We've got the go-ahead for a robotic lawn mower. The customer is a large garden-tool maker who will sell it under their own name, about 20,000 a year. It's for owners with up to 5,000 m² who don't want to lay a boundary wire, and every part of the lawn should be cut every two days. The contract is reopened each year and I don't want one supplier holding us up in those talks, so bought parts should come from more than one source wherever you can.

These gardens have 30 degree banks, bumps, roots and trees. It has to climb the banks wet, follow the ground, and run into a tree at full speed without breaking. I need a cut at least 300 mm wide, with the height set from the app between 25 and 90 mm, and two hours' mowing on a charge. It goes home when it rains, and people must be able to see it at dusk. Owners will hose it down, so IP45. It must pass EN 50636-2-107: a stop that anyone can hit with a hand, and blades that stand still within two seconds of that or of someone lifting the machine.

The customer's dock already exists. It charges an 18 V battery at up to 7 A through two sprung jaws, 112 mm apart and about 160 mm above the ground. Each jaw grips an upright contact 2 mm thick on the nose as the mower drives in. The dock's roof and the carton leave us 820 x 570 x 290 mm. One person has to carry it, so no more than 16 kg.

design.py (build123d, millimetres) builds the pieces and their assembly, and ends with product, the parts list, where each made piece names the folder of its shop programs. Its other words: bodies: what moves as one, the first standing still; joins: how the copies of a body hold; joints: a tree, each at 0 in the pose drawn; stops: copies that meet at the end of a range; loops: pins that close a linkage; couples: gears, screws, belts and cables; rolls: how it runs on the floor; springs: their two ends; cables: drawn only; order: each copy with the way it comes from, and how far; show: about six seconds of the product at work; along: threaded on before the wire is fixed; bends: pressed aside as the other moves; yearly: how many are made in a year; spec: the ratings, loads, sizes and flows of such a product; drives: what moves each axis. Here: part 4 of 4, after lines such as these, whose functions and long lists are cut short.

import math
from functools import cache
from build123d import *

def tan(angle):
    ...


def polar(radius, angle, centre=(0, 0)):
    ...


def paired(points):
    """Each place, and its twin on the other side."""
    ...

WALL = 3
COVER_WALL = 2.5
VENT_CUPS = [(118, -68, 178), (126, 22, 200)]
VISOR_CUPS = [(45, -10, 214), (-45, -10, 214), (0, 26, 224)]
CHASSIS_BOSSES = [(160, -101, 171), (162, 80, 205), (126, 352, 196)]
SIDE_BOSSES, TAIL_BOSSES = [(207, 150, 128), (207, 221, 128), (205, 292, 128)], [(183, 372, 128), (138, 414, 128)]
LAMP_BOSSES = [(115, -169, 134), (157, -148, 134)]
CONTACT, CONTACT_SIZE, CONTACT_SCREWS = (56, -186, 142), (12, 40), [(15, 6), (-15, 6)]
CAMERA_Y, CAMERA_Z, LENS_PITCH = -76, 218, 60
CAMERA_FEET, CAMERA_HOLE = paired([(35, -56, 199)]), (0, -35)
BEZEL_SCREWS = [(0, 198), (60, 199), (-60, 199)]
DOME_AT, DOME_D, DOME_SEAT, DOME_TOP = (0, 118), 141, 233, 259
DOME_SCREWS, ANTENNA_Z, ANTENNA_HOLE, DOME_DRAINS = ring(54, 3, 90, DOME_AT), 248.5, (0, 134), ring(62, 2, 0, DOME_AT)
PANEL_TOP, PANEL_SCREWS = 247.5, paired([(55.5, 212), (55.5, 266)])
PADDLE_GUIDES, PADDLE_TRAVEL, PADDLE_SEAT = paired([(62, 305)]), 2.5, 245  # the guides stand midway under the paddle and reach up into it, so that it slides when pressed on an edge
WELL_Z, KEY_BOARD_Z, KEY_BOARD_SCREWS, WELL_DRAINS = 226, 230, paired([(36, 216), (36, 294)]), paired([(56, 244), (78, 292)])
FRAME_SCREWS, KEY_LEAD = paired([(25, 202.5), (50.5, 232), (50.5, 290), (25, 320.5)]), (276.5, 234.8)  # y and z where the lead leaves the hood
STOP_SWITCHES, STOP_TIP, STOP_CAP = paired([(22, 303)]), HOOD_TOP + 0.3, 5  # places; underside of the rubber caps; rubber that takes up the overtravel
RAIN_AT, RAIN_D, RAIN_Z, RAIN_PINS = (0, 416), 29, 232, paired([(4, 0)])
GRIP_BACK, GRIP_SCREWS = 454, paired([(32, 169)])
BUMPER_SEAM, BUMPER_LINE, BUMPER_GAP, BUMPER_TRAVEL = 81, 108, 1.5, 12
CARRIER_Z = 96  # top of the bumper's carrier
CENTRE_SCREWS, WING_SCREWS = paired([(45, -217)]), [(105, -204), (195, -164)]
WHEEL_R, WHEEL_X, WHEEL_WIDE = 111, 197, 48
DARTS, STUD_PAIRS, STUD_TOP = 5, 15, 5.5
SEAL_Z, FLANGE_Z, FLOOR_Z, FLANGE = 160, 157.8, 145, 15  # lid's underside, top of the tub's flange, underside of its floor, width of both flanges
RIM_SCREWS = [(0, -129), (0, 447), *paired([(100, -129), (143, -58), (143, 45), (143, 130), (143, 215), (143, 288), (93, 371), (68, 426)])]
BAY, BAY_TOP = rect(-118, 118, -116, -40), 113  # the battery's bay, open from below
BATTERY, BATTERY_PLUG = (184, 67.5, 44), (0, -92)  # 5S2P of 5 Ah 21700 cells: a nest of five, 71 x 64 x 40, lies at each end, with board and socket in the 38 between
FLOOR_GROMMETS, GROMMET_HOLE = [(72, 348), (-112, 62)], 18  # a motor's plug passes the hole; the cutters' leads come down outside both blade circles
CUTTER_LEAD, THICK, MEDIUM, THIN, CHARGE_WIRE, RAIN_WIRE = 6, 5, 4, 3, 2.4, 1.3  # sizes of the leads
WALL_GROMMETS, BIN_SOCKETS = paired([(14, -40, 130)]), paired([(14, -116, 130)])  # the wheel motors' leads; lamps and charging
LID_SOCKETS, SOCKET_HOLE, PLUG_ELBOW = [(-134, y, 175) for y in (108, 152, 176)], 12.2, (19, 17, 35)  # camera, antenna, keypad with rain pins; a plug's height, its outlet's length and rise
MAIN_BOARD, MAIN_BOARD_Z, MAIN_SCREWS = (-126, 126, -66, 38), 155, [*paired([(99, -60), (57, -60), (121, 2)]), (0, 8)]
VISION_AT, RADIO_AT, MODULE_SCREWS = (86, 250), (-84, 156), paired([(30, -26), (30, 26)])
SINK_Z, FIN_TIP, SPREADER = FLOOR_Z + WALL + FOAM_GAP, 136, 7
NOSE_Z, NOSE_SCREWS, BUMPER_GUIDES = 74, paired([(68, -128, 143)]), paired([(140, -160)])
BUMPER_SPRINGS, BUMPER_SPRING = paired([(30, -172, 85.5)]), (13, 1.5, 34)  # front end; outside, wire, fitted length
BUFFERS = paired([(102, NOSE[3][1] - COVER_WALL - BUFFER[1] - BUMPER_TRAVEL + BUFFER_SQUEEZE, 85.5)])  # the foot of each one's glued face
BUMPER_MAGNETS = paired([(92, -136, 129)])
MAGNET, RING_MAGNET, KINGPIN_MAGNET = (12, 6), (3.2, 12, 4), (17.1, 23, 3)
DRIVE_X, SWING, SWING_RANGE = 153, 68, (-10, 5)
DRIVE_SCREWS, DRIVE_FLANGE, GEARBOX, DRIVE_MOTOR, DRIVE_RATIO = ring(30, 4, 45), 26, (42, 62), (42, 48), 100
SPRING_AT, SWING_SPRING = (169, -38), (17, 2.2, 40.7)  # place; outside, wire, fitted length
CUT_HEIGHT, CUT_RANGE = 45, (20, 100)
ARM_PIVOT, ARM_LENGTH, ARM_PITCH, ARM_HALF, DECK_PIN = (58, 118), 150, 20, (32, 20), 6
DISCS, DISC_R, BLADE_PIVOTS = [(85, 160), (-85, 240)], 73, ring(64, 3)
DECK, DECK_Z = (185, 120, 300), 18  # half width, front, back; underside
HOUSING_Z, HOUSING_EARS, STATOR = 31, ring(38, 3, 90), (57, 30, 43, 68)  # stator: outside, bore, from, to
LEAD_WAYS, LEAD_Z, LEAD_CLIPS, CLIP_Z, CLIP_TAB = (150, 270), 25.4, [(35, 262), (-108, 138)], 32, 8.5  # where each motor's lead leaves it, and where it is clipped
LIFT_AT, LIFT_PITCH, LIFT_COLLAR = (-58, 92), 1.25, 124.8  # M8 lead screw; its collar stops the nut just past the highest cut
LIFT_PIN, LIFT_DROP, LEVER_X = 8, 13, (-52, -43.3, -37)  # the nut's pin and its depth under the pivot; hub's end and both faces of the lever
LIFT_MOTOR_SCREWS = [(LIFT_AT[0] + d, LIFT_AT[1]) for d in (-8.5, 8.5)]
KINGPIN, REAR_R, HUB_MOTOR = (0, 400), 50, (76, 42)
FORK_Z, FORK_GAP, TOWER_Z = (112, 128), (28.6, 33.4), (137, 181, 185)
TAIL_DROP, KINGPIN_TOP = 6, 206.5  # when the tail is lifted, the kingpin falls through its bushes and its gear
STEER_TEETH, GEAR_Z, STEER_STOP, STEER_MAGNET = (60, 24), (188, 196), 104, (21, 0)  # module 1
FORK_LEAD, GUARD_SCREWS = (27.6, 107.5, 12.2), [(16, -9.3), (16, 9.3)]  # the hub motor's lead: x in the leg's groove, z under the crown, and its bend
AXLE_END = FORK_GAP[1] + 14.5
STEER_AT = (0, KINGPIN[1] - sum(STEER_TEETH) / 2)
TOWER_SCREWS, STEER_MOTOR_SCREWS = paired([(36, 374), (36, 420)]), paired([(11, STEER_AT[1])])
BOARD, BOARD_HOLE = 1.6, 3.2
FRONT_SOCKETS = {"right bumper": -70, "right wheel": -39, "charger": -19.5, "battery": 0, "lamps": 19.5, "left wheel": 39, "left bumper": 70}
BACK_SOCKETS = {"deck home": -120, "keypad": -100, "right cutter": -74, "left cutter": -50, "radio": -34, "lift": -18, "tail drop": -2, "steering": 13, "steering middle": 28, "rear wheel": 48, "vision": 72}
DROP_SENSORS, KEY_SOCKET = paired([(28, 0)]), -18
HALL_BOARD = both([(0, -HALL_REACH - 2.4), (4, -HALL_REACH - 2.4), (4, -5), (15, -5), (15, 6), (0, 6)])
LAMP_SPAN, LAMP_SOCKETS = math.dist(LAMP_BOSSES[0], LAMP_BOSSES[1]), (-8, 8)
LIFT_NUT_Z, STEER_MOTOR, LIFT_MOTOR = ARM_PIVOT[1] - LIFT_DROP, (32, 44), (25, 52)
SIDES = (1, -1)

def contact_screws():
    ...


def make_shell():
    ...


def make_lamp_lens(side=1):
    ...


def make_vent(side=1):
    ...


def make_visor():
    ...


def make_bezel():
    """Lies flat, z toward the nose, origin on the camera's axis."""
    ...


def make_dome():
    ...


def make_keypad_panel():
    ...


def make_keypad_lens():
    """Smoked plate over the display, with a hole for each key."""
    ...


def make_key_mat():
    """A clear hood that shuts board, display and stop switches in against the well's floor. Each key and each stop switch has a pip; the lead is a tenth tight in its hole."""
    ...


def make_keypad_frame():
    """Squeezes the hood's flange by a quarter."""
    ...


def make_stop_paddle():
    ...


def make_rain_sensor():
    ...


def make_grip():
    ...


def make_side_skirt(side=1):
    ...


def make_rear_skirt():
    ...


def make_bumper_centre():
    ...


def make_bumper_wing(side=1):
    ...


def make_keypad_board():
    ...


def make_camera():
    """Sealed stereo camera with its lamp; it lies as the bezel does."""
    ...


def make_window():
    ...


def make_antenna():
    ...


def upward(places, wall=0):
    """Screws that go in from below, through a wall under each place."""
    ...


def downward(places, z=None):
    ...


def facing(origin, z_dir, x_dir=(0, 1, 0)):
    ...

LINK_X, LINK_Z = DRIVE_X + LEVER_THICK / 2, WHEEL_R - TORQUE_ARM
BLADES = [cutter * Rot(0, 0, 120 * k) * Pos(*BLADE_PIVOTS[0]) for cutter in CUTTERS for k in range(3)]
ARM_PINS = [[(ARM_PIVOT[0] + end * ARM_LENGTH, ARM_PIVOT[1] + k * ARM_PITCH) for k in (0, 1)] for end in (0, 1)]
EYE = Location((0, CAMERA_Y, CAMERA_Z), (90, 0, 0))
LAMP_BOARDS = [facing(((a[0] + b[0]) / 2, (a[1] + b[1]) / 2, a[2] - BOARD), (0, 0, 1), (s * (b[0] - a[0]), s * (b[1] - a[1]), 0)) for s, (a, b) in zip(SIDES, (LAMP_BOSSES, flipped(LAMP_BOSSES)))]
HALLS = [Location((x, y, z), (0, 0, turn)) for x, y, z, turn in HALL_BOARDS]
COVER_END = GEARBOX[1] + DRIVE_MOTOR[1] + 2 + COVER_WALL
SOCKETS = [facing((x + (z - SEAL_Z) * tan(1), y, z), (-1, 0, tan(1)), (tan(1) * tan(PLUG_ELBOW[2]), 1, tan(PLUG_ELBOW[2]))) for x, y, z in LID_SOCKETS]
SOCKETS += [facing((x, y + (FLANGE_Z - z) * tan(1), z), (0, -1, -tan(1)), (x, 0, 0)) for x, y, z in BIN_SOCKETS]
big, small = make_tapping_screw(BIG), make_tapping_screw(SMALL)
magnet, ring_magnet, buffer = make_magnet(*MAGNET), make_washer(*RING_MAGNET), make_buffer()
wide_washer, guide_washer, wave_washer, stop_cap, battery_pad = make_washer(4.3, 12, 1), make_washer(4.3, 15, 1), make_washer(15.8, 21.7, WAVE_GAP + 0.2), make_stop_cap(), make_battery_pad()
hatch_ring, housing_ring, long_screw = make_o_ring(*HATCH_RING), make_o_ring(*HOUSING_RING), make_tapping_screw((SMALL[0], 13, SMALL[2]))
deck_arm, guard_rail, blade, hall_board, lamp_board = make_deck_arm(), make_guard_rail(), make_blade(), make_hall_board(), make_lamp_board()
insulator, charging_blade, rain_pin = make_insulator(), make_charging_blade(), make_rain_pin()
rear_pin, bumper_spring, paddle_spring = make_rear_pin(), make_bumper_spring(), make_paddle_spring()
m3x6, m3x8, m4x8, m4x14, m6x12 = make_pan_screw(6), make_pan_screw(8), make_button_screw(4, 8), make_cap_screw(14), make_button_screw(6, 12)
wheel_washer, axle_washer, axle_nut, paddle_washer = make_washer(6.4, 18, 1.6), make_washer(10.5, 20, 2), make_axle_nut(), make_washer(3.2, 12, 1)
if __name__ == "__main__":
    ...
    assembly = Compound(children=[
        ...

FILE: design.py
        *[Location((x, y, z - MAGNET[1])) * magnet for x, y, z in BUMPER_MAGNETS],  # Bumper magnet
        *[p * buffer for p in downward(BUFFERS)],  # Buffer
        *[p * guide_washer for p in downward(BUMPER_GUIDES, CARRIER_Z + 0.3)],  # Guide washer
        *[p * big for p in downward(BUMPER_GUIDES, CARRIER_Z + 1.3)],  # Guide screw
        Location() * make_bumper_centre(),  # Bumper centre-1
        Location() * make_bumper_wing(),  # Bumper wing left-1
        Location() * make_bumper_wing(-1),  # Bumper wing right-1
        *[p * big for p in upward([(*p, CARRIER_Z) for p in CENTRE_SCREWS + paired(WING_SCREWS)], WALL)],  # Bumper screw

        Location() * make_shell(),  # Shell-1
        *[p * big for p in upward(paired(CHASSIS_BOSSES), WALL)],  # Shell screw
        Location() * make_side_skirt(),  # Side skirt left-1
        Location() * make_side_skirt(-1),  # Side skirt right-1
        Location() * make_rear_skirt(),  # Rear skirt-1
        *[p * big for p in upward(paired(SIDE_BOSSES + TAIL_BOSSES), COVER_WALL)],  # Skirt screw
        Location() * make_grip(),  # Grip-1
        *[facing((x, GRIP_BACK + COVER_WALL, z), (0, 1, 0), (1, 0, 0)) * big for x, z in GRIP_SCREWS],  # Grip screw
        Location() * make_lamp_lens(),  # Lamp lens left-1
        Location() * make_lamp_lens(-1),  # Lamp lens right-1
        *[p * lamp_board for p in LAMP_BOARDS],  # Lamp board
        *[p * small for p in upward(paired(LAMP_BOSSES), BOARD)],  # Lamp screw
        Location() * make_vent(),  # Vent left-1
        Location() * make_vent(-1),  # Vent right-1
        Location() * make_visor(),  # Visor-1
        Location((*DOME_AT, DOME_SEAT)) * make_dome(),  # Dome-1
        Location((*DOME_AT, ANTENNA_Z)) * make_antenna(),  # Antenna-1
        Location() * make_keypad_panel(),  # Keypad panel-1
        *[p * small for p in upward(paired(VENT_CUPS) + VISOR_CUPS + [(*p, DOME_SEAT) for p in DOME_SCREWS] + [(*p, WELL_Z) for p in PANEL_SCREWS], WALL)],  # Trim screw
        EYE * make_camera(),  # Camera-1
        EYE * make_window(),  # Window-1

        EYE * make_bezel(),  # Bezel-1
        *[EYE * Pos(x, z - CAMERA_Z) * m3x6 for x, z in BEZEL_SCREWS],  # Bezel screw
        *[p * m3x8 for p in upward(CAMERA_FEET, WALL)],  # Camera screw
        Location((0, 0, KEY_BOARD_Z)) * make_keypad_board(),  # Keypad board-1
        *[p * small for p in downward(KEY_BOARD_SCREWS, KEY_BOARD_Z + BOARD)],  # Keypad screw
        Location() * make_key_mat(),  # Key mat-1
        Location() * make_keypad_frame(),  # Keypad frame-1
        *[p * small for p in upward([(*p, WELL_Z) for p in FRAME_SCREWS], WALL)],  # Frame screw
        Location((0, 0, PANEL_TOP - 1.2)) * make_keypad_lens(),  # Keypad lens-1
        Location() * make_stop_paddle(),  # Stop paddle-1
        *[p * stop_cap for p in downward(STOP_SWITCHES, STOP_TIP)],  # Stop cap
        *[p * paddle_spring for p in downward(PADDLE_GUIDES, WELL_Z)],  # Paddle spring
        *[p * paddle_washer for p in downward(PADDLE_GUIDES, WELL_Z - WALL - 1)],  # Paddle washer
        *[p * small for p in upward([(*p, WELL_Z - WALL) for p in PADDLE_GUIDES], 1)],  # Paddle screw
        Location((*RAIN_AT, RAIN_Z)) * make_rain_sensor(),  # Rain sensor-1
        *[Location((RAIN_AT[0] + x, RAIN_AT[1] + y, RAIN_Z + 5.4)) * rain_pin for x, y in RAIN_PINS],  # Rain pin
        *[p * insulator for p in downward(paired([CONTACT]))],  # Insulator
        *[p * charging_blade for p in downward(paired([CONTACT]))],  # Charging blade
        *[p * long_screw for p in upward(contact_screws()[::2], 4.5)],  # Terminal screw
        *[p * small for p in upward(contact_screws()[1::2], 2.5)],  # Contact screw
    ])


# ---------------------------------------------------------------- the product
GREY, DARK, BLACK, CAST = "#cfd0d2 plastic", "#3c3c3e plastic", "#1c1c1e plastic", "aluminium"
MADE = [("ASA", GREY, "Shell, Side skirt left, Side skirt right, Rear skirt, Dome, Wheel cover, Hub cap"),
        ("ASA", DARK, "Vent left, Vent right, Bumper centre, Bumper wing left, Bumper wing right, Visor, Keypad panel, Rain sensor, Grip"),
        ("ASA", "#c8281e plastic", "Stop paddle"), ("PC", "white plastic", "Lamp lens left, Lamp lens right"), ("PC", BLACK, "Bezel, Keypad lens"), ("silicone", "clear", "Key mat"),
        ("PP-GF30", "#f67c28 plastic", "Wheel body"), ("PP-GF30", DARK, "Tub, Lid, Hatch, Nose frame, Deck, Guard rail"),
        ("PA6-GF30", BLACK, "Insulator, Deck arm, Disc, Lift bracket, Lift lever, Bumper carrier, Motor cover, Torque link, Fork guard, Keypad frame"),
        ("acetal (POM)", "white plastic", "Lift nut, Steering gear"), ("sintered steel", "steel", "Steering pinion"),
        ("rubber NR", "black rubber", "Tyre, Rear tyre"), ("aluminium A380", CAST, "Swing arm, Drive housing, Cutter base, Cutter housing, Disc hub, Fork, Steering tower, Heat sink"),
        ("stainless steel 303", "stainless steel", "Wheel shaft, Cutter shaft, Lead screw, Kingpin"), ("stainless steel 304", "stainless steel", "Swing pin, Link pin, Front pin, Lever pin, Rear pin, Blade screw, Rain pin"),
        ("stainless steel 420", "stainless steel", "Blade"), ("brass C260", "nickel", "Charging blade"), ("spring steel", "zinc steel", "Swing spring"),
        ("stainless steel 304", "stainless steel", "Bumper spring, Paddle spring"), ("FR4", "green plastic", "Main board, Keypad board, Hall board, Lamp board")]
# Machine screws and blade screws carry a locking patch, which isn't drawn
STANDARD = {"TAPPING 4.2x13": "Lid screw, Hatch screw, Rail screw, Bracket screw, Tower screw, Nose screw, Guide screw, Bumper screw, Shell screw, Skirt screw, Grip screw", "TAPPING 4.2x16": "Housing screw",
            "TAPPING 2.9x9.5": "Board screw, Hall screw, Wheel cover screw, Lamp screw, Trim screw, Keypad screw, Paddle screw, Contact screw, Clip screw, Magnet screw, Sink screw, Frame screw, Keeper screw, Guard screw",
            "TAPPING 2.9x13": "Terminal screw", "ISO4035 M12x1": "Socket nut",
            "ISO7045 M3x6": "Bezel screw", "ISO7045 M3x8": "Lift motor screw, Steering motor screw, Camera screw", "ISO4762 M4x14": "Drive screw", "ISO7380 M4x8": "Disc screw, Hub screw",
            "ISO7380 M6x12": "Wheel screw", "ISO4026 M3x4": "Set screw", "ISO7089 M10": "Axle washer", "ISO10511 M10x1": "Axle nut", "DIN6799 7": "Swing clip", "DIN6799 5": "Deck clip, Pinion clip, Link clip",
            "INSERT M4x6": "Insert", "MAGNET 12x6": "Bumper magnet, Drop magnet", "ORING 36x2": "Face ring",
            "ORING 42x2": "Cover ring", "ORING 36x2.5": "Tower ring", "ORING 58x1.5": "Housing ring", "ORING 25x2": "Lift ring", "ORING 7x1.5": "Hatch ring"}
UNITS = [("brushless planetary gear motor 42 mm 100:1 18 V 60 W with Hall sensors", "steel", "steel", {"Drive gearbox": 260, "Drive carrier": 170, "Drive stator": 260, "Drive rotor": 90}),
         ("frameless brushless motor 57 mm 18 V 75 W with Hall sensors", "steel", "steel", {"Cutter stator": 290, "Cutter rotor": 105}),
         ("geared brushless hub motor 76 mm 18 V 30 W with Hall sensors", "steel", "blackened steel", {"Hub motor axle": 430, "Hub motor shell": 230}),
         ("DC gear motor 32 mm 100:1 18 V 6 W with encoder", "steel", "steel", {"Steering motor": 150, "Steering motor shaft": 5}),
         ("DC gear motor 25 mm 130:1 18 V 4 W with encoder", "steel", "steel", {"Lift motor": 95, "Lift motor shaft": 2}),
         ("lithium-ion battery pack 18 V 10 Ah with protection board and thermistor", "PC-ABS", BLACK, {"Battery": 1100}),
         ("sealed stereo camera module 60 mm base 5 V 2 W with LED", "aluminium", BLACK, {"Camera": 140}), ("cover glass 110.5 x 30.5 x 1.1", "glass", "clear", {"Window": 9}),
         ("dual-band GNSS patch antenna 3.3 V", "ceramic", "white plastic", {"Antenna": 45}), ("vision computer module 5 V 8 W with heat spreader", "aluminium", CAST, {"Vision computer": 95}),
         ("RTK receiver module with LoRa, 4G and Wi-Fi 5 V 3 W", "FR4", "steel", {"Radio module": 45}), ("silicone cord ring 3 mm", "silicone", "red rubber", {"Gasket": 13}),
         ("die-cut EPDM foam gasket 2 mm", "foam", "black rubber", {"Hatch seal": 1}), ("self-adhesive die-cut EPDM foam frame 2 mm", "foam", "black rubber", {"Sink seal": 0.5}),
         ("self-adhesive rubber buffer 20 x 8 x 7", "rubber EPDM", "black rubber", {"Buffer": 1.3}), ("self-adhesive foam pad 12 x 50 x 2", "foam", "black rubber", {"Battery pad": 0.2}),
         ("keyed snap-in blind-mate panel plug, 2 poles of 40 A and 2 of signal", "PBT-GF30", BLACK, {"Battery plug": 10}), ("NdFeB ring magnet 12 x 3.2 x 4", "steel", "nickel", {"Ring magnet": 3}),
         ("NdFeB ring magnet 23 x 17.1 x 3", "steel", "nickel", {"Kingpin magnet": 4}), ("sealed keyed panel socket M12 x 1 with pigtail", "brass C360", "nickel", {"Panel socket": 14}),
         ("sealed keyed angled cable plug M12 x 1", "PA6", BLACK, {"Cable plug": 12}), ("V-ring V-4A", "rubber NBR", "black rubber", {"Lift seal": 0.1}),
         ("sealed panel socket M12 x 1, T-coded, 12 A, with pigtail", "brass C360", "nickel", {"Charge socket": 14}), ("sealed angled cable plug M12 x 1, T-coded, 12 A", "PA6", BLACK, {"Charge plug": 12}),
         ("flanged plain bush 35x39x26", "acetal (POM)", DARK, {"Eye bush": 10}), ("flanged plain bush 17x19x12", "acetal (POM)", DARK, {"Kingpin bush": 1.4}),
         ("circlip DIN471 35x1.5", "spring steel", "blackened steel", {"Eye clip": 4}),
         ("wave washer for a 608 bearing, 0.25 thick and 1.5 free", "spring steel", "blackened steel", {"Wave washer": 0.4}), ("P-clip for a 6 mm cable", "PA6", BLACK, {"Cable clip": 0.5}),
         ("slide-in rubber grommet for a 6 mm cable", "rubber EPDM", "black rubber", {"Notch grommet": 1}), ("split rubber bung for an 11 mm bore and a 4 mm cable", "rubber EPDM", "black rubber", {"Kingpin bung": 1}),
         ("snap-in breather vent with PTFE membrane", "PA6", BLACK, {"Breather": 1}),
         ("lip seal 12x22x7", "rubber NBR", "black rubber", {"Wheel seal": 4}), ("lip seal 20x35x7", "rubber NBR", "black rubber", {"Kingpin seal": 9}),
         ("flanged plain bush 8x10x10", "acetal (POM)", DARK, {"Bush": 1}), ("circlip DIN471 17x1", "spring steel", "blackened steel", {"Circlip": 1}),
         ("washer ISO7093 M6", "stainless steel", "stainless steel", {"Wheel washer": 3}), ("washer 4.3 x 15 x 1", "stainless steel", "stainless steel", {"Guide washer": 1}),
         ("washer 4.3 x 12 x 1", "stainless steel", "stainless steel", {"Hub washer": 1}),
         ("washer 3.2 x 12 x 1", "stainless steel", "stainless steel", {"Paddle washer": 1}), ("washer 12 x 3.2 x 1", "stainless steel", "stainless steel", {"Gear keeper": 1}), ("rubber end cap 3 x 8", "rubber EPDM", "black rubber", {"Stop cap": 0.1})]
UNITS += [(f"split rubber grommet {GROMMET_HOLE} x {wall} for a {d} mm cable", "rubber EPDM", "black rubber", {name: 2})
          for name, wall, d in (("Wall grommet", WALL, THICK), ("Floor grommet", WALL, CUTTER_LEAD), ("Cover grommet", COVER_WALL, THICK))]
UNITS += [(f"BEARING {number}-2RS", "bearing steel 100Cr6", "steel", {f"{name} bearing inner": inner, f"{name} bearing outer": outer})
          for number, name, inner, outer in ((6001, "Wheel", 7, 15), (608, "Cutter", 4, 8), (625, "Lift", 2, 3))]


def thread(d, pitch, start, end, male=False):
    return {"male": male, "d": d, "pitch": pitch, "from": list(start), "to": list(end)}


CAMERA_FOOT = CAMERA_FEET[0][2] - CAMERA_Z
THREADS = {"Camera": [thread(3, 0.5, (x, z - CAMERA_Z, -2.5), (x, z - CAMERA_Z, -7.5)) for x, z in BEZEL_SCREWS]
           + [thread(3, 0.5, (x, CAMERA_FOOT, CAMERA_Y - y), (x, CAMERA_FOOT + 7, CAMERA_Y - y)) for x, y, _ in CAMERA_FEET],
           "Steering motor": [thread(3, 0.5, (x, 0, 0), (x, 0, -6)) for x, _ in STEER_MOTOR_SCREWS],
           "Lift motor": [thread(3, 0.5, (x - LIFT_AT[0], 0, 0), (x - LIFT_AT[0], 0, -6)) for x, _ in LIFT_MOTOR_SCREWS],
           "Hub motor axle": [thread(10, 1, (0, 0, s * FORK_GAP[1]), (0, 0, s * AXLE_END), True) for s in SIDES],
           "Blade screw": [thread(4, 0.7, (0, 0, -2.2), (0, 0, -8), True)], "Lead screw": [thread(8, LIFT_PITCH, (0, 0, 90), (0, 0, LIFT_COLLAR - 2), True)],
           "Lift nut": [thread(8, LIFT_PITCH, (0, 0, -7), (0, 0, 7))],
           "Panel socket": [thread(12, 1, (0, 0, z0), (0, 0, z1), True) for z0, z1 in ((-WALL - 8, -WALL), (3, 11))], "Cable plug": [thread(12, 1, (0, 0, 4), (0, 0, 11))]}
THREADS |= {"Charge socket": THREADS["Panel socket"], "Charge plug": THREADS["Cable plug"]}
PIECES = {name: {"folder": name.lower().replace(" ", "_"), "material": material, "finish": finish} for material, finish, names in MADE for name in names.split(", ")}
PIECES |= {name: {"bought": size} for size, names in STANDARD.items() for name in names.split(", ")}
PIECES |= {name: {"bought": sold_as, "material": material, "finish": finish, "grams": grams} for sold_as, material, finish, parts in UNITS for name, grams in parts.items()}
PIECES = {name: piece | ({"threads": THREADS[name]} if name in THREADS else {}) for name, piece in PIECES.items()}
PIECES["Wave washer"]["flexible"] = True  # drawn flat


def copies(names, count=1, group=1):
    """Of each named piece, the copies in one group of count: copies("Bush", 2, 2) are Bush-3 and Bush-4."""
    return [f"{name}-{count * (group - 1) + k + 1}" for name in names.split(", ") for k in range(count)]


def put(what, way=None, travel=30):
    return {"put": what} | ({"from": list(way), "travel": travel} if way else {})


def hinge(name, on, place, axis, moves=None, **words):
    return {"name": name, "type": "hinge", "on": on, "moves": moves or name, "at": list(place), "axis": list(axis), **words}


def bearing(name, k):
    return [f"{name} bearing inner-{k}", f"{name} bearing outer-{k}"]


X, Y, Z, BELOW, AHEAD = (1, 0, 0), (0, 1, 0), (0, 0, 1), (0, 0, -1), (0, -1, 0)
HANDS = [(1, 1, "left"), (2, -1, "right")]
ARM_RANGE = [math.asin((h - CUT_HEIGHT) / ARM_LENGTH) for h in CUT_RANGE]
LIFT_TRAVEL = [round((LIFT_AT[1] - ARM_PIVOT[0]) * math.tan(a) + LIFT_DROP - LIFT_DROP / math.cos(a), 1) for a in ARM_RANGE]  # of the nut
FLOAT = 22.8  # from the cut as drawn until the deck's post meets the tub, 3 above the highest cut

BODIES = {"frame": ["Tub-1"], "steering gear": ["Steering gear-1", *copies("Ring magnet, Magnet screw", 1, 2)],
          "fork": copies("Fork, Fork guard, Kingpin, Kingpin bung, Kingpin magnet, Circlip, Hub motor axle") + copies("Guard screw, Axle washer, Axle nut", 2),
          "steering pinion": copies("Steering pinion, Steering motor shaft, Pinion clip"), "rear wheel": copies("Hub motor shell, Rear tyre"),
          "lift screw": copies("Lead screw, Lift motor shaft, Lift seal, Set screw, Lift bearing inner"), "lift nut": copies("Lift nut, Ring magnet, Magnet screw"), "lift lever": ["Lift lever-1"], "lower arm": ["Deck arm-1"], "upper arm": ["Deck arm-2"],
          "deck": ["Deck-1", *copies("Rear pin, Guard rail, Cutter base, Cutter housing, Cutter stator, Wave washer, Housing ring, Notch grommet, Cable clip, Clip screw", 2),
                   *copies("Deck clip", 2, 2), *copies("Rail screw, Cutter bearing outer", 4), *copies("Housing screw", 6)],
          "bumper": copies("Bumper carrier, Bumper centre, Bumper wing left, Bumper wing right") + copies("Bumper magnet, Buffer", 2) + copies("Bumper screw", 6),
          "stop paddle": ["Stop paddle-1", *copies("Paddle washer, Paddle screw, Stop cap", 2)]}
JOINS = [["Lamp lens left-1", "Shell-1", "glue"], ["Lamp lens right-1", "Shell-1", "glue"], ["Keypad lens-1", "Keypad panel-1", "glue"], ["Antenna-1", "Shell-1", "glue"], ["Window-1", "Bezel-1", "glue"],
         ["Rain sensor-1", "Shell-1", "glue"], ["Breather-1", "Lid-1", "snap"], ["Kingpin-1", "Fork-1", "press"], ["Kingpin seal-1", "Steering tower-1", "press"], ["Rear tyre-1", "Hub motor shell-1", "glue"],
         ["Battery plug-1", "Tub-1", "snap"], ["Sink seal-1", "Heat sink-1", "glue"], ["Kingpin magnet-1", "Kingpin-1", "glue"], ["Lift seal-1", "Lift motor shaft-1", "press"], ["Kingpin bung-1", "Kingpin-1", "press"], ["Circlip-1", "Kingpin-1", "snap"],
         ["Lift bearing outer-1", "Lift bracket-1", "press"], ["Lift bearing inner-1", "Lead screw-1", "press"], *([insert, f"Disc-{k // 3 + 1}", "press"] for k, insert in enumerate(copies("Insert", 6)))]
JOINTS = [hinge("steering", "frame", (*KINGPIN, TOWER_Z[1]), Z, "steering gear", range=[-90, 90]), hinge("steering pinion", "frame", (*STEER_AT, TOWER_Z[1]), Z),
          {"name": "tail drop", "type": "slide", "on": "steering gear", "moves": "fork", "at": [*KINGPIN, TOWER_Z[1]], "axis": list(BELOW), "range": [0, TAIL_DROP], "holds_by": "load", "lifted": True},
          hinge("rear wheel", "fork", (*KINGPIN, REAR_R), X),
          hinge("lift screw", "frame", (*LIFT_AT, LIFT_NUT_Z), BELOW, range=[round(mm / LIFT_PITCH * 360) for mm in LIFT_TRAVEL]),
          {"name": "lift nut", "type": "slide", "on": "frame", "moves": "lift nut", "at": [*LIFT_AT, LIFT_NUT_Z], "axis": list(Z), "range": list(LIFT_TRAVEL)},
          hinge("deck height", "frame", (LEVER_X[1], *ARM_PIVOT), X, "lift lever"), hinge("deck float", "lift lever", (0, *ARM_PIVOT), X, "lower arm", range=[0, FLOAT], holds_by="load"),
          hinge("upper arm", "frame", (0, *ARM_PINS[0][1]), X), hinge("deck", "lower arm", (0, *ARM_PINS[1][0]), X),
          {"name": "bumper", "type": "slide", "on": "frame", "moves": "bumper", "at": [0, BUMPER_GUIDES[0][1], CARRIER_Z], "axis": list(Y), "range": [0, BUMPER_TRAVEL]},
          {"name": "stop paddle", "type": "slide", "on": "frame", "moves": "stop paddle", "at": [0, PADDLE_GUIDES[0][1], WELL_Z], "axis": list(BELOW), "range": [0, PADDLE_TRAVEL]}]
STOPS = [{"joint": "bumper", "at": end, "between": ["Bumper carrier-1", "Nose frame-1"]} for end in (0, BUMPER_TRAVEL)]
STOPS += [{"joint": "stop paddle", "at": 0, "between": ["Paddle washer-1", "Shell-1"]}, {"joint": "stop paddle", "at": PADDLE_TRAVEL, "between": ["Stop paddle-1", "Shell-1"]}]
STOPS += [{"joint": "deck float", "at": 0, "between": ["Deck arm-1", "Lift lever-1"]}, {"joint": "deck float", "at": FLOAT, "between": ["Deck-1", "Tub-1"]}]
STOPS += [{"joint": "tail drop", "at": 0, "between": ["Kingpin-1", "Kingpin bush-1"]}, {"joint": "tail drop", "at": TAIL_DROP, "between": ["Circlip-1", "Steering gear-1"]}]
LOOPS = [{"between": ["upper arm", "deck"], "at": [0, *ARM_PINS[1][1]], "axis": list(X)},
         {"type": "slot", "between": ["lift lever", "lift nut"], "at": [LEVER_X[2] - 3, LIFT_AT[1], LIFT_NUT_Z], "axis": list(X), "along": list(Y)}]
COUPLES = [{"follows": "steering pinion", "drive": "steering", "ratio": -STEER_TEETH[0] / STEER_TEETH[1], "between": ["Steering pinion-1", "Steering gear-1"]},
           {"follows": "lift nut", "drive": "lift screw", "ratio": LIFT_PITCH / 360, "between": ["Lift nut-1", "Lead screw-1"]}]
MOTORS = [{"joint": "steering", "by": copies("Steering motor, Steering motor shaft"), "rated": 2, "peak": 3, "speed": 90},
          {"joint": "rear wheel", "by": copies("Hub motor axle, Hub motor shell"), "rated": 2, "peak": 4, "speed": 540},
          {"joint": "lift screw", "by": copies("Lift motor, Lift motor shaft"), "rated": 0.35, "peak": 0.8, "speed": 270}]
SPRINGS, GROUPS = [], []
for k, s, hand in HANDS:
    out, inward = (s, 0, 0), (-s, 0, 0)
    BODIES |= {f"{hand} arm": copies("Swing arm, Eye bush", 1, k) + copies("Bush", 2, k), f"{hand} link": [f"Torque link-{k}"],
               f"{hand} drive": copies("Drive housing, Eye clip, Face ring, Link pin, Link clip, Drive gearbox, Drive stator, Motor cover, Cover ring, Cover grommet, Drop magnet, Wheel seal", 1, k)
               + copies("Wheel bearing outer", 2, k) + copies("Drive screw", 4, k),
               f"{hand} wheel": copies("Wheel body, Tyre, Wheel cover, Hub cap, Wheel shaft, Drive carrier, Wheel washer, Wheel screw", 1, k) + copies("Wheel bearing inner", 2, k) + copies("Wheel cover screw", DARTS, k),
               f"{hand} rotor": [f"Drive rotor-{k}"],
               f"{hand} disc": copies("Disc, Disc hub, Hub washer, Hub screw, Cutter shaft, Cutter rotor", 1, k) + copies("Cutter bearing inner", 2, k) + copies("Disc screw, Insert, Blade screw", 3, k)}
    JOINS += [[f"{a}-{k}", f"{b}-{k}", "press"] for a, b in (("Tyre", "Wheel body"), ("Wheel seal", "Drive housing"), ("Eye bush", "Swing arm"), ("Cutter stator", "Cutter housing"), ("Cutter rotor", "Cutter shaft"))]
    JOINS += [[copy, f"{seat}-{k}", "press"] for name, seat in (("Bush", "Swing arm"), ("Wheel bearing inner", "Wheel shaft"), ("Cutter bearing inner", "Cutter shaft")) for copy in copies(name, 2, k)]
    JOINS += [[f"Kingpin bush-{k}", "Steering tower-1", "press"], [f"Eye clip-{k}", f"Drive housing-{k}", "snap"], [f"Buffer-{k}", "Bumper carrier-1", "glue"]]
    JOINS += [[f"Rain pin-{k}", "Rain sensor-1", "glue"], [f"Stop cap-{k}", "Stop paddle-1", "press"], [f"Bumper magnet-{k}", "Bumper carrier-1", "glue"], [f"Drop magnet-{k}", f"Motor cover-{k}", "glue"]]
    JOINS += [[f"Cutter bearing outer-{2 * k - 1}", f"Cutter base-{k}", "press"], [f"Hub cap-{k}", f"Wheel cover-{k}", "snap"], [f"Battery pad-{k}", "Battery-1", "glue"]]
    JOINTS += [hinge(f"{hand} swing", "frame", (s * DRIVE_X, -SWING, WHEEL_R), X, f"{hand} arm", range=list(SWING_RANGE), lifted=True), hinge(f"{hand} drive", f"{hand} arm", (s * DRIVE_X, 0, WHEEL_R), X),
               hinge(f"{hand} link", "frame", (s * LINK_X, -SWING, LINK_Z), X), hinge(f"{hand} wheel", f"{hand} drive", (s * WHEEL_X, 0, WHEEL_R), X),
               hinge(f"{hand} rotor", f"{hand} drive", (s * (DRIVE_X - GEARBOX[1]), 0, WHEEL_R), X), hinge(f"{hand} disc", "deck", (*DISCS[k - 1], CUT_HEIGHT + HOUSING_Z), Z)]
    LOOPS += [{"between": [f"{hand} link", f"{hand} drive"], "at": [s * LINK_X, 0, LINK_Z], "axis": list(X)}]
    STOPS += [{"joint": f"{hand} swing", "at": end, "between": [f"Swing arm-{k}", "Tub-1"]} for end in SWING_RANGE]
    COUPLES += [{"follows": f"{hand} rotor", "drive": f"{hand} wheel", "ratio": DRIVE_RATIO, "between": copies("Drive rotor, Drive carrier", 1, k), "unit": True}]
    MOTORS += [{"joint": f"{hand} wheel", "by": copies("Drive stator, Drive rotor", 1, k), "rated": 6, "peak": 15, "speed": 232},
               {"joint": f"{hand} disc", "by": copies("Cutter stator, Cutter rotor", 1, k), "rated": 0.25, "peak": 0.4, "speed": 2800 * 6}]
    (x, y), (bx, by, bz), (px, py) = SPRING_AT, BUMPER_SPRINGS[k - 1], PADDLE_GUIDES[k - 1]
    SPRINGS += [{"copy": f"Swing spring-{k}", "from": [f"{hand} arm", [s * x, y, FLANGE_Z - WALL - SWING_SPRING[2]]], "to": ["frame", [s * x, y, FLANGE_Z - WALL]]},
                {"copy": f"Bumper spring-{k}", "from": ["bumper", [bx, by, bz]], "to": ["frame", [bx, by + BUMPER_SPRING[2], bz]]},
                {"copy": f"Paddle spring-{k}", "from": ["frame", [px, py, WELL_Z]], "to": ["stop paddle", [px, py, PADDLE_SEAT]]}]
    GROUPS += [{"group": f"{hand} shaft", "steps": [put([f"Wheel shaft-{k}"]), put(bearing("Wheel", 2 * k - 1), inward), put(bearing("Wheel", 2 * k), out, 50)]},
               {"group": f"{hand} cover", "steps": [put([f"Motor cover-{k}"]), put(copies("Cover grommet, Drop magnet", 1, k), inward, 10)]},
               {"group": f"{hand} arm", "steps": [put([f"Swing arm-{k}"]), put([f"Bush-{2 * k - 1}", f"Eye bush-{k}"], inward, 28), put([f"Bush-{2 * k}"], out, 15)]},
               {"group": f"{hand} drive", "steps": [put([f"Drive housing-{k}"]), put([f"Face ring-{k}"], inward, 5), put([f"@{hand} shaft"], inward, 70), put([f"Wheel seal-{k}"], out, 40),
                                                    put(copies("Drive gearbox, Drive carrier, Drive stator, Drive rotor", 1, k), inward), put([f"Cover ring-{k}"], inward, 115), put([f"@{hand} cover"], inward, 115),
                                                    put(copies("Drive screw", 4, k), inward, 20), put([f"@{hand} arm"], out, 90), put([f"Eye clip-{k}"], out, 40),
                                                    put([f"Torque link-{k}"], BELOW, 20), put([f"Link pin-{k}"], out, 25), put([f"Link clip-{k}"], BELOW, 10)]},
               {"group": f"{hand} wheel", "steps": [put([f"Wheel body-{k}"]), put([f"Tyre-{k}"], inward, 55), put([f"Wheel cover-{k}"], out), put(copies("Wheel cover screw", DARTS, k), inward, 45)]},
               {"group": f"{hand} base", "steps": [put([f"Cutter base-{k}"]), put(bearing("Cutter", 2 * k - 1), Z, 15), put([f"Notch grommet-{k}"], Z, 15), put([f"Housing ring-{k}"], Z, 15)]},
               {"group": f"{hand} spindle", "steps": [put([f"Cutter shaft-{k}"]), put([f"Cutter rotor-{k}"], Z, 45), put(bearing("Cutter", 2 * k), Z, 10)]},
               {"group": f"{hand} housing", "steps": [put([f"Cutter housing-{k}"]), put([f"Cutter stator-{k}"], BELOW, 45)]},
               {"group": f"{hand} disc", "steps": [put([f"Disc-{k}"]), put(copies("Insert", 3, k), BELOW, 10), put(copies("Blade", 3, k), BELOW, 5), put(copies("Blade screw", 3, k), BELOW, 12)]}]
for n, place in enumerate(BLADES, 1):
    BODIES[f"blade {n}"] = [f"Blade-{n}"]
    JOINTS.append(hinge(f"blade {n}", f"{HANDS[n > 3][2]} disc", [round(v, 3) for v in place.position], Z))

ORDER = [*GROUPS,
         {"group": "hub wheel", "steps": [put(copies("Hub motor axle, Hub motor shell")), put(["Rear tyre-1"], X, 70)]},
         {"group": "fork", "steps": [put(["Fork-1"]), put(["Kingpin-1"], Z), put(["Kingpin bung-1"], BELOW, 20), put(["Fork guard-1"], BELOW, 80), put(copies("Guard screw", 2), BELOW, 15),
                                     put(["@hub wheel"], BELOW, 70), *(put([f"{name}-{k}"], (s, 0, 0), 18) for name in ("Axle washer", "Axle nut") for k, s, _ in HANDS)]},
         {"group": "tower", "steps": [put(["Steering tower-1"]), put(["Kingpin bush-1"], BELOW), put(["Kingpin bush-2"], Z), put(["Kingpin seal-1"], BELOW, 12),
                                      put(copies("Steering motor, Steering motor shaft"), BELOW), put(copies("Steering motor screw", 2), Z, 12), put(["Steering pinion-1"], Z, 16), put(["Pinion clip-1"], (-1, 0, 0), 10)]},
         {"group": "deck", "steps": [put(["Deck-1"]), *(put([f"@{hand} base"], Z, 20) for _, _, hand in HANDS), put(copies("Cable clip", 2), Z, 15), put(copies("Clip screw", 2), Z, 15),
                                     *(put([f"@{hand} spindle"], Z, 60) for _, _, hand in HANDS), put(copies("Wave washer", 2), Z, 5), *(put([f"@{hand} housing"], Z, 60) for _, _, hand in HANDS),
                                     put(copies("Housing screw", 6), Z, 20), *(put(copies(name, 2), BELOW) for name in ("Disc hub", "Hub washer", "Hub screw")),
                                     put(copies("Guard rail", 2), BELOW, 10), put(copies("Rail screw", 4), BELOW, 20),
                                     put(copies("Deck arm", 2), AHEAD), put(copies("Rear pin", 2), X, 55), put(copies("Deck clip", 2, 2), AHEAD, 10)]},
         {"group": "lift", "steps": [put(["Lift nut-1"]), put(["Ring magnet-1"], Z, 8), put(["Magnet screw-1"], Z, 12), put(["Lead screw-1"], Z, 40), put(["Lift lever-1"], X, 10)]},
         {"group": "bracket", "steps": [put(["Lift bracket-1"]), put(bearing("Lift", 1), Z, 55)]},
         {"group": "hatch", "steps": [put(["Hatch-1"]), put(["Hatch seal-1", *copies("Hatch ring", 4)], Z, 35)]},
         {"group": "battery", "steps": [put(["Battery-1"]), put(copies("Battery pad", 2), BELOW, 5)]},
         {"group": "lid", "steps": [put(["Lid-1"]), put(["Breather-1"], Z, 10), put(copies("Panel socket", 3), (-1, 0, tan(1)), 15), put(copies("Socket nut", 3), (1, 0, -tan(1)), 12)]},
         {"group": "sink", "steps": [put(["Heat sink-1"]), put(["Sink seal-1"], BELOW, 15)]},
         {"group": "carrier", "steps": [put(["Bumper carrier-1"]), put(copies("Buffer", 2), Y, 5)]},
         {"group": "nose", "steps": [put(["Nose frame-1"]), put(copies("Bumper spring", 2), Z, 15), put(["@carrier"], Z, 60), put(copies("Bumper magnet, Guide washer", 2), Z, 8), put(copies("Guide screw", 2), Z, 18),
                                     put(copies("Bumper centre, Bumper wing left, Bumper wing right"), Z), put(copies("Bumper screw", 6), BELOW, 20)]},
         {"group": "camera", "steps": [put(["Bezel-1"]), put(["Window-1"], Y, 5), put(["Camera-1"], Y, 5), put(copies("Bezel screw", 3), AHEAD, 10)]},
         {"group": "paddle", "steps": [put(["Stop paddle-1"]), put(copies("Stop cap", 2), BELOW, 20)]},
         {"group": "shell", "steps": [put(["Shell-1"]), put(copies("Lamp lens left, Lamp lens right, Vent left, Vent right, Antenna, Keypad board, Rain sensor"), Z, 40), put(copies("Rain pin", 2), Z, 12),
                                      put(copies("Keypad screw", 4), Z, 15), put(["@camera"], Z, 50), put(copies("Camera screw", 2), BELOW, 15), put(["Key mat-1", *copies("Paddle spring", 2)], Z, 25),
                                      put(["Keypad frame-1"], Z, 25), put(copies("Frame screw", len(FRAME_SCREWS)), BELOW, 15),
                                      put(copies("Visor, Dome, Keypad panel"), Z, 50), put(["@paddle"], Z, 50), put(["Keypad lens-1"], Z, 5), put(copies("Trim screw", 14) + copies("Paddle washer, Insulator, Lamp board", 2), BELOW, 40),
                                      put(copies("Charging blade, Paddle screw", 2) + copies("Lamp screw", 4), BELOW, 40), put(copies("Terminal screw, Contact screw", 2), BELOW, 18)]},
         put(["Tub-1"]), put([*copies("Floor grommet", 2), "Lift ring-1"], Z, 10), put(copies("Wall grommet", 2), Y, 10), put(["Battery plug-1"], BELOW, 10),
         put(["Panel socket-4", "Charge socket-1"], (0, -1, -tan(1)), 15), put(["Socket nut-4", "Socket nut-5"], (0, 1, tan(1)), 12), put(["@sink"], Z, 20), put(copies("Sink screw", 4), Z, 15),
         put(copies("Swing spring", 2), BELOW, 45), put(["@left drive"], BELOW, 85), put(["@right drive"], BELOW, 85),
         *(step for k, s, _ in HANDS for n in (2 * k - 1, 2 * k) for step in (put([f"Swing pin-{n}"], (s, 0, 0), 65), put([f"Swing clip-{n}"], BELOW, 15))),
         put(["Tower ring-1"], Z, 40), put(["@tower"], Z, 60), put(copies("Tower screw", 4), Z, 20), put(["@fork"], BELOW, 85), put(["Steering gear-1"], Z, 25),
         put(["Circlip-1", "Ring magnet-2", *copies("Gear keeper", 2)], Z, 8), put(["Kingpin magnet-1", "Magnet screw-2", *copies("Keeper screw", 2)], Z, 12),
         put(["@deck"], BELOW, 60), put(["Front pin-1"], X, 80), put(["Deck clip-2"], AHEAD, 10),
         put(copies("Lift motor, Lift motor shaft"), Z), put(["Lift seal-1", *copies("Lift motor screw", 2)], BELOW, 14), put(["@lift"], BELOW, 50), {"put": ["Set screw-1"], "path": [[0, 10, 0], [0, 0, -120]]},
         put(["Lever pin-1"], X, 95), put(["Deck clip-1"], AHEAD, 10), put(["@bracket"], BELOW, 60), put(copies("Bracket screw", 2), BELOW, 20),
         put(copies("Hall board", len(HALLS)), Z, 50), put(copies("Hall screw", 2 * len(HALLS)), Z, 15), put(copies("Main board, Vision computer, Radio module"), Z), put(copies("Board screw", len(MAIN_SCREWS) + 8), Z, 15),
         put(["Gasket-1"], Z, 70), put(["@lid"], Z, 70), put(copies("Lid screw", len(RIM_SCREWS)), Z, 20),
         put(copies("Cable plug", 3), (-1, 0, tan(1)), 10),  # the shell is held up on its right edge while these three of its leads are plugged in
         put(["@shell"], Z, 130), put(copies("Shell screw", 6), BELOW, 60), put(["Cable plug-4", "Charge plug-1"], (0, -1, -tan(1)), 10), put(["Grip-1"], Y, 50), put(copies("Grip screw", 2), Y, 40),
         put(["@nose"], BELOW, 70), put(copies("Nose screw", 2), BELOW, 80), put(copies("Side skirt left, Side skirt right"), BELOW, 40), put(["Rear skirt-1"], BELOW, 40), put(copies("Skirt screw", 10), BELOW, 40),
         *(put(what, (s, 0, 0), travel) for k, s, hand in HANDS for what, travel in (([f"@{hand} wheel"], 70), ([f"Wheel washer-{k}"], 35), ([f"Wheel screw-{k}"], 45), ([f"Hub cap-{k}"], 20))),
         put(["@battery"], BELOW, 45), put(["@hatch"], BELOW, 35), put(copies("Hatch screw", 4), BELOW, 45), put(["@left disc"], BELOW), put(["@right disc"], BELOW), put(copies("Disc screw", 6), BELOW, 20)]


def lead(d, *corners, finish="black rubber"):
    """A cable along straight runs, bent round three diameters at each corner. A corner is (x, y, z), and its body if that isn't the frame."""
    points, bodies = [Vector(*c[:3]) for c in corners], [c[3] if len(c) > 3 else "frame" for c in corners]
    ways = [(b - a).normalized() for a, b in zip(points, points[1:])]
    through = [(bodies[0], points[0], ways[0])]
    for body, point, before, after in zip(bodies[1:], points[1:], ways, ways[1:]):
        run = max(3.05 * d * tan(before.get_angle(after) / 2), 2)
        through += [(body, point - before * run, before), (body, point + after * run, after)]
    through.append((bodies[-1], points[-1], ways[-1]))
    return {"d": d, "finish": finish, "through": [[body, [round(v, 2) for v in point], [round(v, 3) for v in way]] for body, point, way in through]}


def plug(name, run=20, high=5):
    """Where a lead starts in its socket on the main board, and its first corner."""
    x, y, way = (FRONT_SOCKETS[name], MAIN_BOARD[2], -1) if name in FRONT_SOCKETS else (BACK_SOCKETS[name], MAIN_BOARD[3], 1)
    return [(x, y - way * 7, MAIN_BOARD_Z + high), (x, y + way * run, MAIN_BOARD_Z + high)]


def lamp_plug(k, socket):
    return [tuple((LAMP_BOARDS[k] * Pos(LAMP_SOCKETS[socket], y, 4)).position) for y in (6, 20)]


def hall_plug(k, run=14):
    """The last corner of a Hall board's lead, and its end in the socket."""
    return [tuple((HALLS[k] * Pos(0, y, 4)).position) for y in (HALL_BOARD[4][1] + run, 1)]


def pigtail(k, run=14):
    """The last corner of a lead inside the tub, and its end at a panel socket."""
    return [tuple((SOCKETS[k] * Pos(0, 0, z)).position) for z in (-WALL - 8 - run, -WALL - 7)]


def outlet(k, run=6, aside=0, out=0):
    """The last corner of one of the shell's leads, and its end in its plug."""
    return [tuple((SOCKETS[k] * Pos(x, aside, PLUG_ELBOW[0] + out)).position) for x in (PLUG_ELBOW[1] + run, PLUG_ELBOW[1] - 1)]


HARNESS_Z, GATE_Z = 203, WALL_GROMMETS[0][2]  # over the motor wells; through the walls of the battery's bin

# Supply rails. The battery, 18 V (15 to 21), comes by the plug in the bay's roof to J1: 19 A, 34 A at all peaks together, on 40 A in the plug and two contacts of 23 A a pole in J1.
#   Discs, 10 A, 15 A peak: fuse F1 of 20 A, and the switch Q1.
#   Drives (wheels, steering, lift), 8 A, 18 A peak: fuse F3 of 20 A, and the switch Q2. With that off, 47 ohms keep the drivers awake to brake, but can't move the mower.
#   Logic, 1.3 A: fuse F4 of 3 A, and the main switch Q3. The power key turns it on, the controller holds it on, and without it Q1 and Q2 are off too.
#   5 V, 3.5 A: step-down converter of 5 A, for the vision computer with its camera (2 A), the radio module (0.6), the lamps (0.25), the keypad (0.13) and the 3.3 V rail.
#   3.3 V, 0.5 A: regulator from 5 V, for the controller, the stop latch, the inertial sensor, and all Hall sensors and encoders.
#   Charge, 21 V 7 A from the dock's charger: charging blades, two soldered wires, a T-coded socket of 12 A that the lamps' plug doesn't fit, J2, fuse F2 and two blocking diodes. The pack's own board cuts off.
# Motors, each on one lead that also carries its Hall sensors or encoder. Each driver limits its current to the peak.
#   Left and right wheel, 2.5 A, 6 A peak: 8 A three-phase drivers, each with a shunt that the controller reads; J3, J4; through the bin's rear wall and the motor cover.
#   Left and right disc, 5 A, 7.5 A peak: 8 A three-phase drivers; J5, J6; 3 x 0.75 and 5 x 0.14 mm2, through the floor, with a free span that reaches the lowest cut, to a clip on the deck.
#   Rear wheel, 2 A, 4 A peak: 8 A three-phase driver; J7; down the hollow kingpin, which its round plug of 9.5 passes, and under the fork's guard.
#   Steering, 0.5 A, 0.75 A peak, and lift, 0.5 A, 1.15 A peak: 3.6 A bridges; J8, J9.
# Stop. The paddle opens two normally closed microswitches, and each clears a latch that only the start key sets; the controller can read the latches, but not drive them.
#   The first opens Q1 and Q2. The second turns the discs' drivers off and brakes the other five. Whenever Q1 is open, Q4 puts 1.5 ohms across the discs' rail: 3.6 A a motor, and both stand in a second.
# Sensors
#   Lift: both front wheels' drop, on the main board, and the tail's drop, a Hall board on J14; any of them, or tilt, stops the discs. On a bank so steep that the front wheels run light, their shunts tell a climb from a lift.
#   Bumper (2), deck's home and steering's middle: Hall boards on J10 to J13.
#   Keypad, display, stop and rain pins: J15, by one panel socket of 12 poles. Lamps: J18, by a panel socket, looped through both lamp boards.
#   Vision computer: J16, and the camera by its panel socket. Radio module: J17, and the antenna by a coaxial one. The shell's leads lie in loops, so that it can be lifted and unplugged.
# The lamp boards lie outside the tub and are lacquered against splashes; lacquer and the plugs inside the tub aren't drawn
CABLES = [lead(9, *plug("battery", 26, 8), (*BATTERY_PLUG, BAY_TOP)),
          lead(THIN, *plug("lamps", 8), *pigtail(3, 9)), lead(THICK, *plug("charger", 8), *pigtail(4, 9)),
          lead(THIN, *lamp_plug(0, 1), (66, -146, 136), *outlet(3, 14)), lead(THIN, *lamp_plug(0, 0), (70, -156, 127), (-70, -156, 127), *lamp_plug(1, 1)[::-1]),
          lead(MEDIUM, *plug("rear wheel"), (48, 100, HARNESS_Z), (48, 290, HARNESS_Z), (0, 320, 207), (0, 342, 207), (0, 366, 220), (*KINGPIN, 220),
               *((x, KINGPIN[1], z, "fork") for x, z in ((0, FORK_LEAD[1]), FORK_LEAD[:2], (FORK_LEAD[0], REAR_R + 7)))),
          lead(THIN, *plug("steering"), (13, 100, 186), (13, 180, 211), (13, 250, 211), (9, 320, 154), (4, 346, 154)),
          lead(THIN, *plug("steering middle"), (40, 110, 208), (40, 200, 210), (56, 290, 210), (56, KINGPIN[1], 207.2), hall_plug(3)[1]),
          lead(THIN, *plug("tail drop"), (-2, 100, 186), (-2, 180, 211), (-2, 250, 211), (-52, 320, 208), (-53, KINGPIN[1], 207.2), hall_plug(4)[1]),
          lead(THIN, *plug("lift", 12), (LIFT_AT[0], 64, 192), (LIFT_AT[0], LIFT_AT[1] - 10.5, 192)),
          lead(THIN, *plug("deck home"), *hall_plug(2, 20)),
          lead(THIN, *plug("radio", 10), (-36, 64, 174), (-78, 72, 182), (-78, 116, MAIN_BOARD_Z + 5), (-78, RADIO_AT[1] - 29, MAIN_BOARD_Z + 5)),
          lead(3.5, *plug("vision"), (72, 100, 199), (72, 204, 199), (72, 222, 172), (72, 222, SINK_Z + WALL + SPREADER + BOARD)),
          lead(THICK, *plug("keypad", 34), (-100, 104, 169), (-100, 150, 169), *pigtail(2, 22)),
          lead(THIN, (82, 222, SINK_Z + WALL + SPREADER + BOARD), (82, 222, 172), (82, 204, 199), (82, 128, 196), (-70, 116, 196), *pigtail(0, 20)),
          lead(THIN, (-80, 152, MAIN_BOARD_Z + 9), (-80, 152, 179), *pigtail(1, 8)),
          lead(THIN, (*CAMERA_HOLE, 202), (*CAMERA_HOLE, 183), (-96, -12, 186), (-140, 30, 192), (-139, 110, 204), (-139, 200, 204), (-140, 200, 184), (-142, 142, 190), *outlet(0)),
          lead(THIN, (*ANTENNA_HOLE, ANTENNA_Z), (*ANTENNA_HOLE, 222), (-100, 150, 221), (-128, 190, 210), (-128, 250, 210), (-147, 250, 193), (-149, 192, 193), *outlet(1)),
          lead(THICK, (KEY_SOCKET - 3, *KEY_LEAD), (-58, *KEY_LEAD), (-103, 273, 220.4), (-155, 278, 192.5), (-156, 240, 186), *outlet(2, 10))]
for k, s, hand in HANDS:
    (bx, by, bz), floor, clip, centre, x = paired([CONTACT])[k - 1], FLOOR_GROMMETS[k - 1], LEAD_CLIPS[k - 1], DISCS[k - 1], FRONT_SOCKETS[f"{hand} bumper"]
    start, clip_z = plug(f"{hand} cutter", 24), CUT_HEIGHT + CLIP_Z + CUTTER_LEAD / 2 + 1
    in_tub = [*start, (-40, 84, 166), (-41, 130, 178), (-46, 190, HARNESS_Z), (-46, 300, HARNESS_Z), (60, 310, 185), (*floor, 185)] if s > 0 else [start[0], (*start[1][:2], 168), (*floor, 170)]
    on_deck = [(clip[0], y, clip_z, "deck") for y in ((DECK[2] + 8, centre[1] + 48) if s > 0 else (DECK[1] - 8, centre[1] - 84))]
    inward = [(*polar(r, LEAD_WAYS[k - 1], centre), CUT_HEIGHT + z, "deck") for r, z in ((52, LEAD_Z), (26, LEAD_Z), (18, LEAD_Z), (18, STATOR[2] - 3.5))]
    CABLES += [lead(THICK, *plug(f"{hand} wheel", 22), (s * 34, -88, GATE_Z - 3), (s * 14, -58, GATE_Z), (s * 14, -25, GATE_Z), (s * 12, 0, WHEEL_R, f"{hand} drive"), (s * (DRIVE_X - COVER_END + 4.5), 0, WHEEL_R, f"{hand} drive")),
               lead(CUTTER_LEAD, *in_tub, (*floor, clip_z), *on_deck, *inward[:2]), lead(2.5, *inward[1:]),  # the jacket ends inside the motor, and its cores go on
               lead(THIN, *plug(f"{hand} bumper", 16), (x, -82, 128), (x, -63, 128), *hall_plug(k - 1, 23)),
               lead(CHARGE_WIRE, (bx + 18, by + 10, bz - 5), (bx + 18, -162, bz - 5), *([(-30, -150, 138), (-48, -152, 134)] if s > 0 else [(-54, -156, 135)]), *outlet(4, 17 - 3 * s, s * 1.3), finish="red rubber" if s > 0 else "black rubber"),
               lead(RAIN_WIRE, (s * 4, RAIN_AT[1], RAIN_Z - 3.6), (s * 4, RAIN_AT[1] + s, 221.5 + s), (-50, RAIN_AT[1] - 8, 221.5 + s), (-101, 346, 220.5 + s), (-141, 311, 186 + s), (-153 - s, 290, 177), (-153 - s, 225, 177), *outlet(2, 10, 3.3, s))]

product = {
    "name": "Three-wheel-drive robot lawn mower",
    "yearly": 20000,
    "pieces": PIECES,
    "bodies": BODIES,
    "joins": JOINS,
    "joints": JOINTS,
    "stops": STOPS,
    "loops": LOOPS,
    "couples": COUPLES,
    "bends": [*([cap, "Key mat-1"] for cap in copies("Stop cap", 2)), *([pad, "Nose frame-1"] for pad in copies("Buffer", 2))],  # a cap gives once its switch is down
    "rolls": {"along": list(AHEAD), "wheels": [["left wheel", "Tyre-1"], ["right wheel", "Tyre-2"], ["rear wheel", "Rear tyre-1"]]},
    "springs": SPRINGS,
    "drives": MOTORS,
    "cables": CABLES,
    "order": ORDER,
    "show": [{"light": True, "move": {"lift screw": -1400, "deck float": 0}, "seconds": 0.8},
             {"move": {"roll": 300, "left disc": 1440, "right disc": -1440}, "seconds": 1.2, "steady": True},
             {"move": {"roll": 400, "left disc": 1920, "right disc": -1920, "deck float": 10, "left swing": 4, "right swing": 4}, "seconds": 0.4, "steady": True},
             {"move": {"roll": 500, "left disc": 2400, "right disc": -2400, "deck float": 0, "left swing": 0, "right swing": 0}, "seconds": 0.4, "steady": True},
             {"move": {"bumper": BUMPER_TRAVEL}, "seconds": 0.3},
             {"move": {"bumper": 0, "roll": 250, "lift screw": 3400, "deck float": 0}, "seconds": 1.2}, {"move": {"steering": 90}, "seconds": 0.8},
             {"move": {"steering": 0, "lift screw": 0, "deck float": 0, "stop paddle": PADDLE_TRAVEL}, "seconds": 0.9}],
    "spec": {"size": [741, 513, 259], "grams": 14000, "volts": 18, "watts": 75, "ip": 45, "run_hours": 2},
}
